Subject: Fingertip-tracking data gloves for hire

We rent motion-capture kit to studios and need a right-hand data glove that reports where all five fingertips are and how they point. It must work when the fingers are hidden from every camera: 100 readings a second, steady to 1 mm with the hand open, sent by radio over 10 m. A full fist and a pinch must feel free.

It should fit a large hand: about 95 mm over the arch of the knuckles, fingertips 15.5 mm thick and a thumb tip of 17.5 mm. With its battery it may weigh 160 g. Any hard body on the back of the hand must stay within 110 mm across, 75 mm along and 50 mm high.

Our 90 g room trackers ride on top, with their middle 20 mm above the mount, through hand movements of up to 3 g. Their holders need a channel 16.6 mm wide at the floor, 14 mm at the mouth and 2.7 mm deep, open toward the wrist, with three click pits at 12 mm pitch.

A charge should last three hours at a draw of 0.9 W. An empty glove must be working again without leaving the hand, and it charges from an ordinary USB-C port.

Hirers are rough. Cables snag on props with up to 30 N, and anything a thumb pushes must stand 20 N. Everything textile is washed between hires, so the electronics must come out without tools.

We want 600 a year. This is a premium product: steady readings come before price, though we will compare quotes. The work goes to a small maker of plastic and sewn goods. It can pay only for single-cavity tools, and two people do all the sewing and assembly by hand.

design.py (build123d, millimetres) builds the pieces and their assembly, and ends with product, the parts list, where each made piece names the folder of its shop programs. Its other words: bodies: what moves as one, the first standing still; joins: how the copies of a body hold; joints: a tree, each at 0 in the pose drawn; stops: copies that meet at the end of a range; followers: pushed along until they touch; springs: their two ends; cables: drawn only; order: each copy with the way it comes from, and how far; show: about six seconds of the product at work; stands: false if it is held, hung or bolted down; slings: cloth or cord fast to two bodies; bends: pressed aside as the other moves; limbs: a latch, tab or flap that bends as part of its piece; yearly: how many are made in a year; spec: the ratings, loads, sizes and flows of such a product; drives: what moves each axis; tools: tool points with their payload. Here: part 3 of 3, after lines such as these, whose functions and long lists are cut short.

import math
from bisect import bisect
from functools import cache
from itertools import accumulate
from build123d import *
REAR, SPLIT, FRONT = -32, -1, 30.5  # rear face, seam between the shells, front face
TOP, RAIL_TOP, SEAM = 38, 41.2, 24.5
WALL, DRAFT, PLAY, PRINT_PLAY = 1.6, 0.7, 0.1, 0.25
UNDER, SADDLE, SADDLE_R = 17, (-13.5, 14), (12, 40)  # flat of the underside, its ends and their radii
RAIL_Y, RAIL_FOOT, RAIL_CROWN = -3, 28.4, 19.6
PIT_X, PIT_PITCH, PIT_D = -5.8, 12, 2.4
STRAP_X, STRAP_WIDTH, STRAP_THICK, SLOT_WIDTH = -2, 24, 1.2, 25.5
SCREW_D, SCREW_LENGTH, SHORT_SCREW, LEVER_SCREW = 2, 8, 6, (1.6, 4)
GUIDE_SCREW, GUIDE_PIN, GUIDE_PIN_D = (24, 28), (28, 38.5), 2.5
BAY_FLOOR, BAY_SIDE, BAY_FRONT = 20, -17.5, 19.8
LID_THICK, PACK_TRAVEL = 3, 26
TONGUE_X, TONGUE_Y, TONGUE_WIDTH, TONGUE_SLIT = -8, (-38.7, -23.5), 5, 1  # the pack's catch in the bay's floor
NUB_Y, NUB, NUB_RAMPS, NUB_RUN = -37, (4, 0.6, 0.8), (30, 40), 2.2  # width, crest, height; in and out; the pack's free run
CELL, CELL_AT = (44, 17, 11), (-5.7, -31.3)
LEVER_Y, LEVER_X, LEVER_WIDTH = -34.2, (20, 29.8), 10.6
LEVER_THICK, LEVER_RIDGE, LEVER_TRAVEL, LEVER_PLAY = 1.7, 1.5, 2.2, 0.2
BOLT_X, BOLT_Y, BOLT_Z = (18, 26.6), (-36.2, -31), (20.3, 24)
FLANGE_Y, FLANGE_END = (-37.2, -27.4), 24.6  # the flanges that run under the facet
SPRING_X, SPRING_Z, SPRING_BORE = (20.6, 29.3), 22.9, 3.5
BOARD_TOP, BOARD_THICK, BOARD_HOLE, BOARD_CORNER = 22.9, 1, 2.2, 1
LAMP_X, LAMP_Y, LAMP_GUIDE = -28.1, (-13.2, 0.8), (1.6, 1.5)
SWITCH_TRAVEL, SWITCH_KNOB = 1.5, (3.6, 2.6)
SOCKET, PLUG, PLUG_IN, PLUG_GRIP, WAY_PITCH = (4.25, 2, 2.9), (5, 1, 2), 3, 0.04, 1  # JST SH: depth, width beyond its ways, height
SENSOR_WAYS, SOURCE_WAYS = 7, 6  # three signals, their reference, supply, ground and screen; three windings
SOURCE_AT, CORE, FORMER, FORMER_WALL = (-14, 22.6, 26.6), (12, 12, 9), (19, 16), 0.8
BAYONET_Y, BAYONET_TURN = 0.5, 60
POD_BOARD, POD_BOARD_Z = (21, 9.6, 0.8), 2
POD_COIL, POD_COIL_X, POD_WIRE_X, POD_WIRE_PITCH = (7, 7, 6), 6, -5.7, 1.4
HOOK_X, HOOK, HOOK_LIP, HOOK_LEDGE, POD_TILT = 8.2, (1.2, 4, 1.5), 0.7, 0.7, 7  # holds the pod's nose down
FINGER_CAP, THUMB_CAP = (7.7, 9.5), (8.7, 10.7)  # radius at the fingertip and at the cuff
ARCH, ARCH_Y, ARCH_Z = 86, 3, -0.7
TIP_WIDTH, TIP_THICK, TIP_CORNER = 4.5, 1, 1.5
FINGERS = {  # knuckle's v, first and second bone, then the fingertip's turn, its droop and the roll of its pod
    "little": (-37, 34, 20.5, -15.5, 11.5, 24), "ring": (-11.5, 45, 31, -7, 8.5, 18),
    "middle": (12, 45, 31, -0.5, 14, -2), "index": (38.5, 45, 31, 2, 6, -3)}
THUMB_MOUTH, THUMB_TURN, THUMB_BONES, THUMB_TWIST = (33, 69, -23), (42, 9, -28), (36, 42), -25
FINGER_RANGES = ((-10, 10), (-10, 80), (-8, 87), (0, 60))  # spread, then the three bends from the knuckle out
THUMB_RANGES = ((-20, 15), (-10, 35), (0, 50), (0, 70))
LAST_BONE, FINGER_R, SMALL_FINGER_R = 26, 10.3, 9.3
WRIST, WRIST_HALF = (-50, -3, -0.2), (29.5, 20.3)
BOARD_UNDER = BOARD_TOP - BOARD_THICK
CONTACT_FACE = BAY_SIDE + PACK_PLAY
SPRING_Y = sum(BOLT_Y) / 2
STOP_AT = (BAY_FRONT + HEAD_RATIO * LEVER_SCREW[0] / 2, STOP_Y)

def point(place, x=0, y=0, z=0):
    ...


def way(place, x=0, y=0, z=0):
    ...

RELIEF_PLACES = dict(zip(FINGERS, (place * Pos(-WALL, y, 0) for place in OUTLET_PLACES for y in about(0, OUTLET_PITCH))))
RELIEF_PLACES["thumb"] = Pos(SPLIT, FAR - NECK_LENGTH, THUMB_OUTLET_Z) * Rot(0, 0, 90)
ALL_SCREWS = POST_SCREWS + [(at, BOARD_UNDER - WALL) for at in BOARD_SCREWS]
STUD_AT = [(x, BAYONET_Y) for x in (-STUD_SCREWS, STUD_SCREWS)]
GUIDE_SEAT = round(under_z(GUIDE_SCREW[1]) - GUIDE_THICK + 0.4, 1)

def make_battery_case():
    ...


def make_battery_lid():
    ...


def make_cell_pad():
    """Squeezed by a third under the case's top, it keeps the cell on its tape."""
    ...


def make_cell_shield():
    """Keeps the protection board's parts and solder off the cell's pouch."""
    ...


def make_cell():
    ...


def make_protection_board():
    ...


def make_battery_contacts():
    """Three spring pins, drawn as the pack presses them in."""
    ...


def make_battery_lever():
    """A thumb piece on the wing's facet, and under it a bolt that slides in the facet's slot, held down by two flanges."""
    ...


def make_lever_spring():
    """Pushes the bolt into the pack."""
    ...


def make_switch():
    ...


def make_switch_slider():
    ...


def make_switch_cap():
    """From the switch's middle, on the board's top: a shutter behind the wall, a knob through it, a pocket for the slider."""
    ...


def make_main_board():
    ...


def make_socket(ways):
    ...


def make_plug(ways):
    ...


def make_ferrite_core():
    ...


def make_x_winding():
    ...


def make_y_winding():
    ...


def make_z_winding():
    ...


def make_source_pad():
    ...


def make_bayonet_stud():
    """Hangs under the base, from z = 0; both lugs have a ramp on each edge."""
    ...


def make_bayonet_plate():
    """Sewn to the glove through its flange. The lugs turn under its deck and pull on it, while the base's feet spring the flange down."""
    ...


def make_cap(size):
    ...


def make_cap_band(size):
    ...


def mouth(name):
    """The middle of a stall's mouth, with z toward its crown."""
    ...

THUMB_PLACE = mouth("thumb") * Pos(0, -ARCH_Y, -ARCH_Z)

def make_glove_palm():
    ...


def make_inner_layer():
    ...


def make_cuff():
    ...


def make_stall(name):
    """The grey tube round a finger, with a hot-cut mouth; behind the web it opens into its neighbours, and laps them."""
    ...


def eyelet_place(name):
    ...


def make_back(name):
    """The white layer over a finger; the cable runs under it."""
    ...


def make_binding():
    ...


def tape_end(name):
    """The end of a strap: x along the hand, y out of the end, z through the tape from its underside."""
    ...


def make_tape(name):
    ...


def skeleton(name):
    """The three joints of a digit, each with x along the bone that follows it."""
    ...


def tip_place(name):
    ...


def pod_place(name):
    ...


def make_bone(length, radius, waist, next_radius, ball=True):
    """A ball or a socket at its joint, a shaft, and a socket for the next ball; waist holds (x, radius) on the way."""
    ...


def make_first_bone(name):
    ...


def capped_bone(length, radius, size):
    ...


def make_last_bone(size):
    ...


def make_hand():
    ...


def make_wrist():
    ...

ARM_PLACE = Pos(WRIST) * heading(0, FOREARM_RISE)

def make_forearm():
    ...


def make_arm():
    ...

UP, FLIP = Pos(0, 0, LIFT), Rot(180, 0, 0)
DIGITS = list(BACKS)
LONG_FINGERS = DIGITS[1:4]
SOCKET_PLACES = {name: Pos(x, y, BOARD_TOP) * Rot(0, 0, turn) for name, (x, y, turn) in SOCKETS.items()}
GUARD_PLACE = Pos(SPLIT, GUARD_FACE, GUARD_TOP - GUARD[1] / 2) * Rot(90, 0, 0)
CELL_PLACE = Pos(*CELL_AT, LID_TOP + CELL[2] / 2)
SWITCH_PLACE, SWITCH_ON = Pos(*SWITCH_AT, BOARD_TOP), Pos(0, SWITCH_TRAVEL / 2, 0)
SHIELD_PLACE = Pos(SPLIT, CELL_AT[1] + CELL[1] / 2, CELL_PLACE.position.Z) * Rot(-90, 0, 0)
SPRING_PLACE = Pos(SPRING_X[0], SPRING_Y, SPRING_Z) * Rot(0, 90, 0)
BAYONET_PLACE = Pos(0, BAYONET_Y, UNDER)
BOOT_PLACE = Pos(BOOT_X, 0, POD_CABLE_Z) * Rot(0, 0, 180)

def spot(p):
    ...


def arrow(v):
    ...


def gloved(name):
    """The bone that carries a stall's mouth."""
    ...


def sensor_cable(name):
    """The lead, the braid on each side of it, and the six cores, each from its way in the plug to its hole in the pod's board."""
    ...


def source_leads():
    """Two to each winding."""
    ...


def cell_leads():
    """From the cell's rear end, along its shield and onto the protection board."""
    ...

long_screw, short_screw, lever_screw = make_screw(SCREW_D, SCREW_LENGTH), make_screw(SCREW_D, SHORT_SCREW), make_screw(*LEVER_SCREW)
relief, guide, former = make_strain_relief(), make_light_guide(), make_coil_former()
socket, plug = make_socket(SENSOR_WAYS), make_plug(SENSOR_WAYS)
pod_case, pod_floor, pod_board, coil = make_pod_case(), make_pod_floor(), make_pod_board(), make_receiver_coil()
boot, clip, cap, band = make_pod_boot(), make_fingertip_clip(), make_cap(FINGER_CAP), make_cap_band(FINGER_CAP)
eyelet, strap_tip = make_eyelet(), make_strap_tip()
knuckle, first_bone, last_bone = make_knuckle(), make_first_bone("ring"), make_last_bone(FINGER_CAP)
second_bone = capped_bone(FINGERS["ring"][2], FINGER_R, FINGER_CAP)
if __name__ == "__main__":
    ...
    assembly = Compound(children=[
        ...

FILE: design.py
        *[UP * Pos(*at, seat) * FLIP * long_screw for at, seat in ALL_SCREWS],  # Housing screw
        *[UP * Pos(*at, UNDER + WALL) * short_screw for at in STUD_AT],  # Short screw
        UP * Pos(*GUIDE_SCREW, GUIDE_SEAT) * FLIP * short_screw,  # Short screw-3
        *[UP * RELIEF_PLACES[name] * relief for name in DIGITS],  # Strain relief
        UP * make_battery_lever(),  # Battery lever-1
        UP * SPRING_PLACE * make_lever_spring(),  # Lever spring-1
        UP * Pos(*STOP_AT, BOLT_Z[0]) * FLIP * lever_screw,  # Lever screw-1
        UP * make_battery_case(),  # Battery case-1
        UP * make_battery_lid(),  # Battery lid-1
        UP * CELL_PLACE * make_cell(),  # Cell-1
        UP * CELL_PLACE * Pos(0, 0, CELL[2] / 2) * make_cell_pad(),  # Cell pad-1
        UP * SHIELD_PLACE * make_cell_shield(),  # Cell shield-1
        UP * GUARD_PLACE * make_protection_board(),  # Protection board-1
        UP * Pos(0, 0, BOARD_UNDER) * make_main_board(),  # Main board-1
        UP * Pos(SPLIT, CONTACT_FACE, BOARD_TOP) * make_battery_contacts(),  # Battery contacts-1
        UP * SWITCH_PLACE * make_switch(),  # Switch-1
        UP * SWITCH_PLACE * SWITCH_ON * make_switch_slider(),  # Switch slider-1
        UP * SWITCH_PLACE * SWITCH_ON * make_switch_cap(),  # Switch cap-1
        *[UP * Pos(REAR, y, SEAM - LAMP_GUIDE[1]) * guide for y in LAMP_Y],  # Light guide
        *[UP * SOCKET_PLACES[name] * socket for name in DIGITS],  # Socket
        *[UP * SOCKET_PLACES[name] * plug for name in DIGITS],  # Plug
        UP * SOCKET_PLACES["source"] * make_socket(SOURCE_WAYS),  # Source socket-1
        UP * SOCKET_PLACES["source"] * make_plug(SOURCE_WAYS),  # Source plug-1
        UP * Pos(SOURCE_AT) * make_ferrite_core(),  # Ferrite core-1
        *[UP * Pos(SOURCE_AT) * Rot(turn, 0, 0) * former for turn in (180, 0)],  # Coil former
        UP * Pos(SOURCE_AT) * make_x_winding(),  # X winding-1
        UP * Pos(SOURCE_AT) * make_y_winding(),  # Y winding-1
        UP * Pos(SOURCE_AT) * make_z_winding(),  # Z winding-1
        UP * Pos(SOURCE_AT) * Pos(0, 0, FORMER[1] / 2) * make_source_pad(),  # Source pad-1
        UP * BAYONET_PLACE * make_bayonet_stud(),  # Bayonet stud-1
        UP * make_bayonet_plate(),  # Bayonet plate-1
        *[UP * pod_place(name) * pod_case for name in DIGITS],  # Pod case
        *[UP * pod_place(name) * pod_floor for name in DIGITS],  # Pod floor
        *[UP * pod_place(name) * Pos(0, 0, POD_BOARD_Z) * pod_board for name in DIGITS],  # Pod board
        *[UP * pod_place(name) * Pos(POD_COIL_X, 0, POD_BOARD_Z + POD_BOARD[2]) * coil for name in DIGITS],  # Receiver coil
        *[UP * pod_place(name) * BOOT_PLACE * boot for name in DIGITS],  # Pod boot
        *[UP * pod_place(name) * clip for name in DIGITS],  # Fingertip clip
        *[UP * tip_place(name) * cap for name in FINGERS],  # Finger cap
        *[UP * tip_place(name) * band for name in FINGERS],  # Cap grip band
        UP * tip_place("thumb") * make_cap(THUMB_CAP),  # Thumb cap-1
        UP * tip_place("thumb") * make_cap_band(THUMB_CAP),  # Thumb grip band-1
        UP * make_glove_palm(),  # Glove palm-1
        UP * make_inner_layer(),  # Inner layer-1
        UP * make_cuff(),  # Cuff-1
        UP * make_stall("little"),  # Little stall-1
        UP * make_stall("ring"),  # Ring stall-1
        UP * make_stall("middle"),  # Middle stall-1
        UP * make_stall("index"),  # Index stall-1
        UP * THUMB_PLACE * make_stall("thumb"),  # Thumb stall-1
        UP * eyelet_place("little") * make_back("little"),  # Little back-1
        UP * eyelet_place("ring") * make_back("ring"),  # Ring back-1
        UP * eyelet_place("middle") * make_back("middle"),  # Middle back-1
        UP * eyelet_place("index") * make_back("index"),  # Index back-1
        UP * eyelet_place("thumb") * make_back("thumb"),  # Thumb back-1
        *[UP * eyelet_place(name) * eyelet for name in DIGITS],  # Eyelet
        UP * make_binding(),  # Binding-1
        UP * make_tape("side binding"),  # Side binding-1
        UP * make_tape("loop patch"),  # Loop patch-1
        UP * make_tape("near strap"),  # Near strap-1
        UP * make_tape("far strap"),  # Far strap-1
        UP * make_tape("near hook tape"),  # Near hook tape-1
        UP * make_tape("far hook tape"),  # Far hook tape-1
        UP * tape_end("near strap") * Pos(0, -TIP_WIDTH / 2, -TIP_THICK) * strap_tip,  # Strap tip-1
        UP * tape_end("far strap") * Pos(0, -TIP_WIDTH / 2, STRAP_THICK) * strap_tip,  # Strap tip-2
        UP * ARM_PLACE * make_arm(),  # Arm-1
        UP * ARM_PLACE * make_forearm(),  # Forearm-1
        UP * Pos(WRIST) * make_wrist(),  # Wrist-1
        UP * make_hand(),  # Hand-1
        *[UP * skeleton(name)[0] * knuckle for name in DIGITS],  # Knuckle
        *[UP * skeleton(name)[0] * first_bone for name in LONG_FINGERS],  # First bone
        *[UP * skeleton(name)[1] * second_bone for name in LONG_FINGERS],  # Second bone
        UP * skeleton("little")[0] * make_first_bone("little"),  # Little first bone-1
        UP * skeleton("little")[1] * capped_bone(FINGERS["little"][2], SMALL_FINGER_R, FINGER_CAP),  # Little second bone-1
        UP * skeleton("thumb")[0] * make_bone(THUMB_BONES[0], FINGER_R, [], FINGER_R, ball=False),  # Thumb root bone-1
        UP * skeleton("thumb")[1] * capped_bone(THUMB_BONES[1], FINGER_R, THUMB_CAP),  # Thumb first bone-1
        *[UP * skeleton(name)[2] * last_bone for name in FINGERS],  # Last bone
        UP * skeleton("thumb")[2] * make_last_bone(THUMB_CAP),  # Thumb last bone-1
    ])


# ---------------------------------------------------------------- pieces


def made(material, finish, *names, **more):
    return {name: {"folder": name.lower().replace(" ", "_"), "material": material, "finish": finish, **more} for name in names}


def bought(what, material, finish, grams):
    return {"bought": what, "material": material, "finish": finish, "grams": grams}


def tapping_screw(d, length):
    return {"bought": f"TAPPING {d}x{length}", "finish": "stainless steel"}


def of_each_digit(part):
    return [f"{name.title()} {part}" for name in DIGITS]


BLACK, GREEN = "#2e3032 plastic", "#4fc9a0 plastic"

WEARER = ("Arm", "Forearm", "Wrist", "Hand", "Knuckle", "First bone", "Second bone", "Little first bone", "Little second bone",
          "Thumb root bone", "Thumb first bone", "Last bone", "Thumb last bone")
pieces = {
    **made("PC-ABS", BLACK, "Base", "Front shell", "Rear shell", "Top cover", "Battery case", "Battery lid"),
    **made("PA12", BLACK, "Cable guide", "Switch cap", "Coil former", "Bayonet stud"),
    **made("PA12", BLACK, "Bayonet plate", flexible=True),
    **made("PA6", "#3b3d40 plastic", "Pod case", "Pod floor"),
    **made("PA12", GREEN, "Battery lever"),
    **made("stainless steel 304", "stainless steel", "Lever spring"),
    **made("TPU", "black rubber", "Strain relief", "Pod boot"),
    **made("TPU", "#77797a plastic", "Eyelet"),
    **made("PA6", GREEN, "Fingertip clip"),
    **made("acrylic", "clear", "Light guide"),
    **made("foam", "dark grey foam", "Source pad", "Cell pad"),
    **made("card", "#5d7f78 plastic", "Cell shield"),
    **made("FR4", "green plastic", "Main board", "Pod board", "Protection board"),
    **made("fabric", "#e6e6e2 fabric", *of_each_digit("back")),
    **made("fabric", "#6d7276 fabric", *of_each_digit("stall"), "Glove palm"),
    **made("fabric", "#4a4d51 fabric", "Inner layer"),
    **made("fabric", "#1c1d1f fabric", "Cuff", "Binding", "Side binding", "Loop patch", "Finger cap", "Thumb cap", "Near hook tape", "Far hook tape"),
    **made("fabric", "#45484a fabric", "Near strap", "Far strap"),
    **made("silicone", GREEN, "Strap tip"),
    **made("fabric", "#3da04c fabric", "Cap grip band", "Thumb grip band"),
    "Housing screw": tapping_screw(SCREW_D, SCREW_LENGTH),
    "Short screw": tapping_screw(SCREW_D, SHORT_SCREW),
    "Lever screw": tapping_screw(*LEVER_SCREW),
    "Cell": bought("lithium-polymer cell 111744, 3.7 V 850 mAh", "aluminium 5052-H32", "aluminium", 16),
    "Battery contacts": bought("right-angle spring-pin battery connector, 3 ways, 2 A, stroke 2", "PBT-GF30", "gold", 0.5),
    "Switch": bought("slide switch PCM12, 6 V 0.3 A", "stainless steel 304", "stainless steel", 0.1),
    "Switch slider": bought("slide switch PCM12, 6 V 0.3 A", "PA6", "black plastic", 0.01),
    "Socket": bought("JST SH socket SM07B-SRSS-TB, 7 ways, 1 A", "PA6", "#e8e0c8 plastic", 0.17),
    "Plug": bought("JST SH plug SHR-07V-S, 7 ways, 1 A", "PA6", "white plastic", 0.1),
    "Source socket": bought("JST SH socket SM06B-SRSS-TB, 6 ways, 1 A", "PA6", "#e8e0c8 plastic", 0.15),
    "Source plug": bought("JST SH plug SHR-06V-S, 6 ways, 1 A", "PA6", "white plastic", 0.1),
    "Ferrite core": bought("MnZn ferrite block 12 x 12 x 9", "ferrite", "dark grey", 6.2),
    "X winding": bought("enamelled copper wire 0.25, 100 turns", "copper", "copper", 2.4),
    "Y winding": bought("enamelled copper wire 0.25, 100 turns", "copper", "copper", 2.6),
    "Z winding": bought("enamelled copper wire 0.25, 64 turns", "copper", "copper", 1.9),
    "Receiver coil": bought("three-axis receiver coil 7 x 7 x 6, 2.4 mH", "ferrite", "copper", 1),
    **{name: {"bought": "wearer's hand", "prop": True, "material": "silicone", "finish": "#dfa48c plastic"} for name in WEARER}}


# ---------------------------------------------------------------- bodies, joints and joins


def copies(name, count):
    return [f"{name}-{n}" for n in range(1, count + 1)]


def firsts(*names):
    return [f"{name}-1" for name in names]


def hinge(name, on, moves, at, axis, low, high):
    """One of the wearer's joints, moved and held by the wearer."""
    return {"name": name, "type": "hinge", "on": on, "moves": moves, "at": spot(at), "axis": arrow(axis), "range": [low, high],
            "holds_by": "hand"}


def slide(name, at, axis, travel, holds_by, **more):
    return {"name": name, "type": "slide", "on": "hand", "moves": name, "at": spot(at), "axis": axis, "range": [0, travel],
            "holds_by": holds_by, **more}


BONES = {"little": firsts("Little first bone", "Little second bone"), "thumb": firsts("Thumb root bone", "Thumb first bone"),
         **{name: [f"First bone-{n}", f"Second bone-{n}"] for n, name in enumerate(LONG_FINGERS, 1)}}
STALL_COPIES, BACK_COPIES = firsts(*of_each_digit("stall")), firsts(*of_each_digit("back"))
HOUSING_SCREWS = copies("Housing screw", len(ALL_SCREWS))
SOCKET_COPIES, PLUG_COPIES = [*copies("Socket", 5), "Source socket-1"], [*copies("Plug", 5), "Source plug-1"]
MODULE = [*firsts("Base", "Front shell", "Rear shell", "Top cover", "Cable guide", "Main board", "Battery contacts", "Switch",
                  "Ferrite core", "X winding", "Y winding", "Z winding", "Source pad", "Bayonet stud", "Lever spring"),
          *HOUSING_SCREWS, *SOCKET_COPIES, *PLUG_COPIES, *copies("Short screw", 3), *copies("Strain relief", 5),
          *copies("Light guide", 2), *copies("Coil former", 2)]
GLOVE = [*firsts("Bayonet plate", "Glove palm", "Inner layer", "Cuff", "Binding", "Side binding", "Loop patch", "Near strap", "Far strap",
                 "Near hook tape", "Far hook tape"), *copies("Strap tip", 2)]
CAPS = {**{name: [f"{part}-{n}" for part in ("Finger cap", "Cap grip band", "Last bone")] for n, name in enumerate(FINGERS, 1)},
        "thumb": firsts("Thumb cap", "Thumb grip band", "Thumb last bone")}

bodies = {"arm": ["Arm-1"], "forearm": ["Forearm-1"], "wrist": ["Wrist-1"], "hand": ["Hand-1", *MODULE, *GLOVE],
          "battery": firsts("Battery case", "Battery lid", "Cell", "Cell pad", "Cell shield", "Protection board"),
          "lever": firsts("Battery lever", "Lever screw"),
          "switch": firsts("Switch slider", "Switch cap")}
joints = [
    hinge("forearm roll", "arm", "forearm", WRIST, way(ARM_PLACE, 1), -80, 80),
    hinge("wrist bend", "forearm", "wrist", WRIST, (0, 1, 0), -45, 60),
    hinge("wrist lean", "wrist", "hand", WRIST, (0, 0, 1), -20, 20),
    slide("lever", (LEVER_X[0], SPRING_Y, SPRING_Z), [1, 0, 0], LEVER_TRAVEL, "hand"),
    slide("battery", (*CELL_AT, BAY_FLOOR), [0, -1, 0], PACK_TRAVEL, firsts("Battery lever", "Battery case"),
          comes_out=True, after={"lever": LEVER_TRAVEL}),
    slide("switch", SWITCH_PLACE.position, [0, -1, 0], SWITCH_TRAVEL, firsts("Switch slider", "Switch"))]
stops = [{"joint": "lever", "at": 0, "between": firsts("Lever screw", "Front shell")},
         {"joint": "lever", "at": LEVER_TRAVEL, "between": firsts("Battery lever", "Front shell")}]
springs = [{"copy": "Lever spring-1", "from": ["lever", spot(SPRING_PLACE.position)], "to": ["hand", spot((SPRING_X[1], SPRING_Y, SPRING_Z))]}]
# Once the bolt is drawn, the spring pins throw the pack out against the catch, which keeps it until it is pulled with about 5 N
limbs = [{"name": "pack catch", "of": "Rear shell-1", "at": spot((TONGUE_X, TONGUE_Y[1], BAY_FLOOR - WALL / 2)), "axis": [1, 0, 0], "range": [0, 4],
          "box": [[TONGUE_X + side * (TONGUE_WIDTH + TONGUE_SLIT) / 2, y, z] for side, y, z in
                  ((-1, TONGUE_Y[0] - TONGUE_SLIT / 2, BAY_FLOOR - WALL - 0.5), (1, TONGUE_Y[1], BAY_FLOOR + NUB[2] + 0.5))]}]
followers = [{"joint": "pack catch", "between": ["pack catch", *firsts("Battery lid", "Battery case")], "toward": -1}]
joins = [
    # The lid is welded by ultrasound; its ridge is drawn as moulded, sunk in the case. The cell lies on adhesive tape
    ["Battery lid-1", "Battery case-1", "weld"], ["Cell-1", "Battery lid-1", "glue"], ["Protection board-1", "Battery case-1", "glue"],
    ["Cell pad-1", "Cell-1", "glue"], ["Cell shield-1", "Cell-1", "glue"],
    *([part, "Main board-1", "solder"] for part in ("Battery contacts-1", "Switch-1", *SOCKET_COPIES)),
    # The plugs hold by the connector's own friction lock, and pull out by hand
    *([*pair, "press"] for pair in zip(PLUG_COPIES, SOCKET_COPIES)),
    ["Ferrite core-1", "Coil former-1", "glue"], ["Coil former-1", "Coil former-2", "glue"],
    ["Coil former-1", "Base-1", "glue"], ["Source pad-1", "Coil former-2", "glue"],
    ["Light guide-1", "Base-1", "glue"], ["Light guide-2", "Base-1", "glue"],
    # The bayonet is turned by hand until the base's feet click into the plate's notches; the plate is drawn before they spring it down
    ["Bayonet plate-1", "Base-1", "snap"], ["Bayonet plate-1", "Inner layer-1", "sew"],
    ["Inner layer-1", "Glove palm-1", "sew"], ["Cuff-1", "Glove palm-1", "sew"], ["Cuff-1", "Inner layer-1", "sew"],
    *([*pair, "sew"] for row in (STALL_COPIES, BACK_COPIES) for pair in zip(row[:3], row[1:4])),  # the three webs
    ["Side binding-1", "Glove palm-1", "sew"], ["Side binding-1", "Binding-1", "sew"], ["Binding-1", "Glove palm-1", "sew"],
    # Each strap's free end closes on the strap itself: its hooks are drawn into the pile, over 24 x 12 or more
    ["Loop patch-1", "Glove palm-1", "sew"], ["Near strap-1", "Loop patch-1", "sew"], ["Far strap-1", "Glove palm-1", "sew"],
    ["Near hook tape-1", "Near strap-1", "sew"], ["Far hook tape-1", "Far strap-1", "sew"],
    ["Strap tip-1", "Near strap-1", "sew"], ["Strap tip-2", "Far strap-1", "sew"]]
slings, bends = [["Glove palm-1", "hand", gloved("thumb")]], []

for n, (name, stall, back) in enumerate(zip(DIGITS, STALL_COPIES, BACK_COPIES), 1):
    thumb, (root, middle, end), (first, second) = name == "thumb", skeleton(name), BONES[name]
    stall_eyelet, (finger_cap, grip_band, tip_bone) = f"Eyelet-{n}", CAPS[name]
    on_tip = [f"{part}-{n}" for part in ("Fingertip clip", "Pod floor", "Pod board", "Receiver coil", "Pod case", "Pod boot")]
    tip_clip, tip_floor, tip_board, tip_coil, tip_case, _ = on_tip
    bodies.update({f"{name} 1": [first], f"{name} 2": [second, grip_band], f"{name} 3": [tip_bone, *on_tip, finger_cap],
                   f"{name} knuckle": [f"Knuckle-{n}"]})
    bodies[gloved(name)] += [stall, back, stall_eyelet]
    root *= Rot(THUMB_TWIST if thumb else -math.degrees(FINGERS[name][0] / ARCH) / 2, 0, 0)
    across, ranges = way(root if thumb else middle, y=1), THUMB_RANGES if thumb else FINGER_RANGES
    joints += [hinge(f"{name} spread", "hand", f"{name} knuckle", root.position, way(root, z=1), *ranges[0]),
               hinge(f"{name} base", f"{name} knuckle", f"{name} 1", root.position, way(root, y=1), *ranges[1]),
               hinge(f"{name} middle", f"{name} 1", f"{name} 2", middle.position, across, *ranges[2]),
               hinge(f"{name} end", f"{name} 2", f"{name} 3", end.position, across, *ranges[3])]
    bends += [[stall, first], ["Glove palm-1", first]] if thumb else [[stall, second]]
    slings += [[stall, "hand", gloved(name)], [back, "hand", gloved(name)], [finger_cap, f"{name} 2", f"{name} 3"]]
    joins += [[stall, panel, "sew"] for panel in firsts("Glove palm", "Inner layer")[:1 if thumb else 2]]
    joins += [[back, stall, "sew"],  # down both sides, which makes the cable's channel
              [back, "Glove palm-1" if thumb else "Binding-1", "sew"], [stall_eyelet, back, "sew"], [grip_band, finger_cap, "sew"],
              [tip_clip, finger_cap, "glue"], [tip_floor, tip_clip, "snap"], [tip_case, tip_floor, "glue"],
              [tip_board, tip_floor, "glue"], [tip_coil, tip_board, "solder"]]
    joins += [[grip_band, second, "clamp"], [finger_cap, tip_bone, "clamp"]] + ([] if thumb else [[stall, first, "clamp"]])


# ---------------------------------------------------------------- order of assembly


def put(*names, side=(0, 0, 1), travel=30, **more):
    """One step; side is where the pieces come from."""
    return {"put": list(names), "from": arrow(side), "travel": travel, **more}


def group(name, first, *steps):
    return {"group": name, "steps": [{"put": [first]}, *steps]}


BELOW = (0, 0, -1)
order = [
    group("source", "Coil former-1", put("Ferrite core-1"), put("Coil former-2"),
          *({"put": [f"{axis} winding-1"], "in_place": "wound"} for axis in "XYZ"), put("Source pad-1")),
    group("board", "Main board-1", put(*SOCKET_COPIES, "Battery contacts-1"), put("Switch-1", "Switch slider-1"), put("Switch cap-1")),
    group("latch", "Battery lever-1", put("Lever spring-1", side=(1, 0, 0))),
    group("front", "Front shell-1", {"put": ["@latch"], "path": [[BAY_FRONT - FLANGE_END - 2 * PLAY, 0, 0], [0, 0, 30]]},
          put("Lever screw-1", side=BELOW)),
    group("cell", "Cell-1", put("Cell pad-1"), put("Cell shield-1", side=(0, 1, 0))),
    group("pack", "Battery case-1", put("Protection board-1", side=BELOW), put("@cell", side=BELOW), put("Battery lid-1", side=BELOW)),
    # The coil is reflowed onto the loose board, and the cable, with its boot and relief moulded on, is soldered to it from below;
    # then board and boot are laid in the floor together, and the case closes over them
    *(group(f"{name} sensor", f"Pod board-{n}", put(f"Receiver coil-{n}", side=way(pod_place(name), z=1), travel=15))
      for n, name in enumerate(DIGITS, 1)),
    *(group(f"{name} pod", f"Pod floor-{n}",
            *(put(part, side=way(pod_place(name), z=1), travel=15) for part in (f"@{name} sensor", f"Pod boot-{n}", f"Pod case-{n}")))
      for n, name in enumerate(DIGITS, 1)),
    group("module", "Base-1", put("Bayonet stud-1", side=BELOW), put(*copies("Short screw", 2)), put("@source"), put("@board"),
          put(*copies("Light guide", 2)), *(put(copy) for copy in copies("Strain relief", 4)),
          *({"put": [copy], "path": [list(way(place, 1) * (PLUG_IN + 2 * PLAY)), [0, 0, 20]]}
            for copy, place in zip(PLUG_COPIES, SOCKET_PLACES.values())),
          put("@front", travel=45), put("Rear shell-1", travel=45), put("Strain relief-5"), put("Top cover-1"),
          put(*HOUSING_SCREWS, side=BELOW, travel=40), put("Cable guide-1", side=BELOW), put("Short screw-3", side=BELOW),
          put("@pack", side=(0, -1, 0), aside={name: [LEVER_TRAVEL, 0, 0] for name in bodies["lever"]})),
    # The glove is sewn
    {"put": ["Glove palm-1"]}, put("Inner layer-1"), put("Cuff-1", side=(-1, 0, 0)), put("Loop patch-1", side=(0, -1, -0.4)),
    put("Bayonet plate-1"),
    *(put(stall, side=way(mouth(name), 1), travel=80) for name, stall in zip(DIGITS, STALL_COPIES)),
    *(put(copy, side=way(eyelet_place(name), z=1)) for n, name in enumerate(DIGITS, 1) for copy in (BACK_COPIES[n - 1], f"Eyelet-{n}")),
    put("Side binding-1"), put("Binding-1"),
    # The module is turned onto it and strapped down, and the wearer puts it on. Straps, hook tapes and tips are sewn beforehand and
    # only threaded here, and the pods go through their channels, which stretch by a third, before the module is turned
    put("@module", travel=45, turn={"at": spot(BAYONET_PLACE.position), "axis": [0, 0, 1], "angle": -BAYONET_TURN}),
    {"put": ["Near strap-1", "Far strap-1"], "in_place": "threaded"}, {"put": ["Near hook tape-1", "Far hook tape-1"], "in_place": "threaded"},
    put("Strap tip-1", side=(0, -1, 0)), put("Strap tip-2", side=(0, 1, 0)),
    put(*(copy for body in bodies.values() for copy in body if copy.rpartition("-")[0] in WEARER), side=(-1, 0, 0), travel=250)]
for n, name in enumerate(DIGITS, 1):
    ahead, over_nail = way(tip_place(name), 1), way(tip_place(name), z=1)
    tilt = {"at": spot(point(pod_place(name), HOOK_X)), "axis": arrow(way(pod_place(name), y=1)), "angle": POD_TILT}
    order += [group(f"{name} cap", CAPS[name][0], put(CAPS[name][1], side=-ahead), put(f"Fingertip clip-{n}", side=over_nail)),
              put(f"@{name} cap", side=ahead, travel=50),
              {"put": [f"@{name} pod"], "turn": tilt, "path": [list(ahead * -(HOOK_LIP + PLAY)), list(over_nail * 20)]}]


# ---------------------------------------------------------------- the product at work


def grip(names, base, middle, end):
    return {f"{name} {joint}": angle for name in names for joint, angle in (("base", base), ("middle", middle), ("end", end))}


def fan(angle):
    return {f"{name} spread": angle * share for name, share in zip(DIGITS, (-1, -0.4, 0.3, 1, 1.4))}


PINCH = {**fan(0), "index spread": 8, "thumb spread": 8, **grip(["index"], 36, 53, 25), **grip(["thumb"], 27, 16, 16)}
FIST = {**fan(0), **grip(FINGERS, 42, 62, 35), **grip(["thumb"], 0, 15, 40)}
show = [{"move": fan(8), "seconds": 0.6},
        {"move": {**PINCH, "wrist lean": 12}, "seconds": 1},
        {"move": {**FIST, "wrist lean": 0, "wrist bend": -25}, "seconds": 1.1},
        {"move": {**grip(DIGITS, 0, 0, 0), "forearm roll": 35, "wrist bend": 25}, "seconds": 1.1},
        {"move": {"forearm roll": 0, "wrist bend": 0, "switch": SWITCH_TRAVEL}, "seconds": 0.7},
        {"move": {"lever": LEVER_TRAVEL}, "seconds": 0.3},
        {"move": {"battery": 24}, "seconds": 0.6},
        {"move": {"battery": 0}, "seconds": 0.5},
        {"move": {"lever": 0, "switch": 0}, "seconds": 0.3}]

product = {
    "name": "Fingertip-tracking data glove, right hand", "yearly": 600,
    "pieces": pieces, "bodies": bodies, "joins": joins, "joints": joints, "stops": stops, "springs": springs, "limbs": limbs,
    "followers": followers, "slings": slings, "bends": bends,
    # Rails:   VBUS 5 V from the USB-C socket J1, by the fuse F1 and the soft start Q2 to the charger U1 and through D3 to VSYS:
    #          0.09 A until the port grants 0.5, then 0.25 for the glove and 0.21 for the cell, or, switched off, 0.04 and 0.445
    #          VBAT 3.7 V 0.25 A from the cell: two leads, the protection board with its fuse, the spring pins J2; through Q1 to VSYS
    #          +3V3 40 mA from U2 (radio, inertial sensor, selectors), enabled by the switch SW1 or by the port
    #          +3V3A 16 mA from U3 (converter, and 2.2 mA for each pod's amplifier), enabled by the switch
    # Source:  X, Y and Z winding, 0.12 A each, from the drivers U12 to U14 on VSYS, by six leads from socket J8
    # Sensors: each pod amplifies its three windings 65 times; its lead takes them to one of the sockets J3 to J7, and the selectors
    #          U9 to U11 to the converter U8, which reads them against the reference that it shares with the pods
    # Nothing is moved by power, so there is no motor, brake or stop button. Wired use takes a right-angle USB-C plug, which clears the wrist.
    # A lead is six cores (X, Y, Z, reference, +3V3A, ground), twisted together once in 10, in a screen that ends on pin 7.
    # Relief and boot are moulded onto the braid and round the bead at its end, so that plug and solder take no pull
    "cables": [*(cable for name in DIGITS for cable in sensor_cable(name)), *source_leads(), *cell_leads()],
    "order": order, "show": show, "stands": False, "drives": [],  # it is worn, and the wearer moves it
    "tools": [{"on": "Top cover-1", "at": spot((PIT_X, RAIL_Y, RAIL_TOP)), "payload_kg": 0.09}],
    "spec": {"grams": 142, "volts": 3.7, "watts": 0.9, "run_hours": 3,
             "loads": [{"joint": "lever", "newtons": 20}]}}
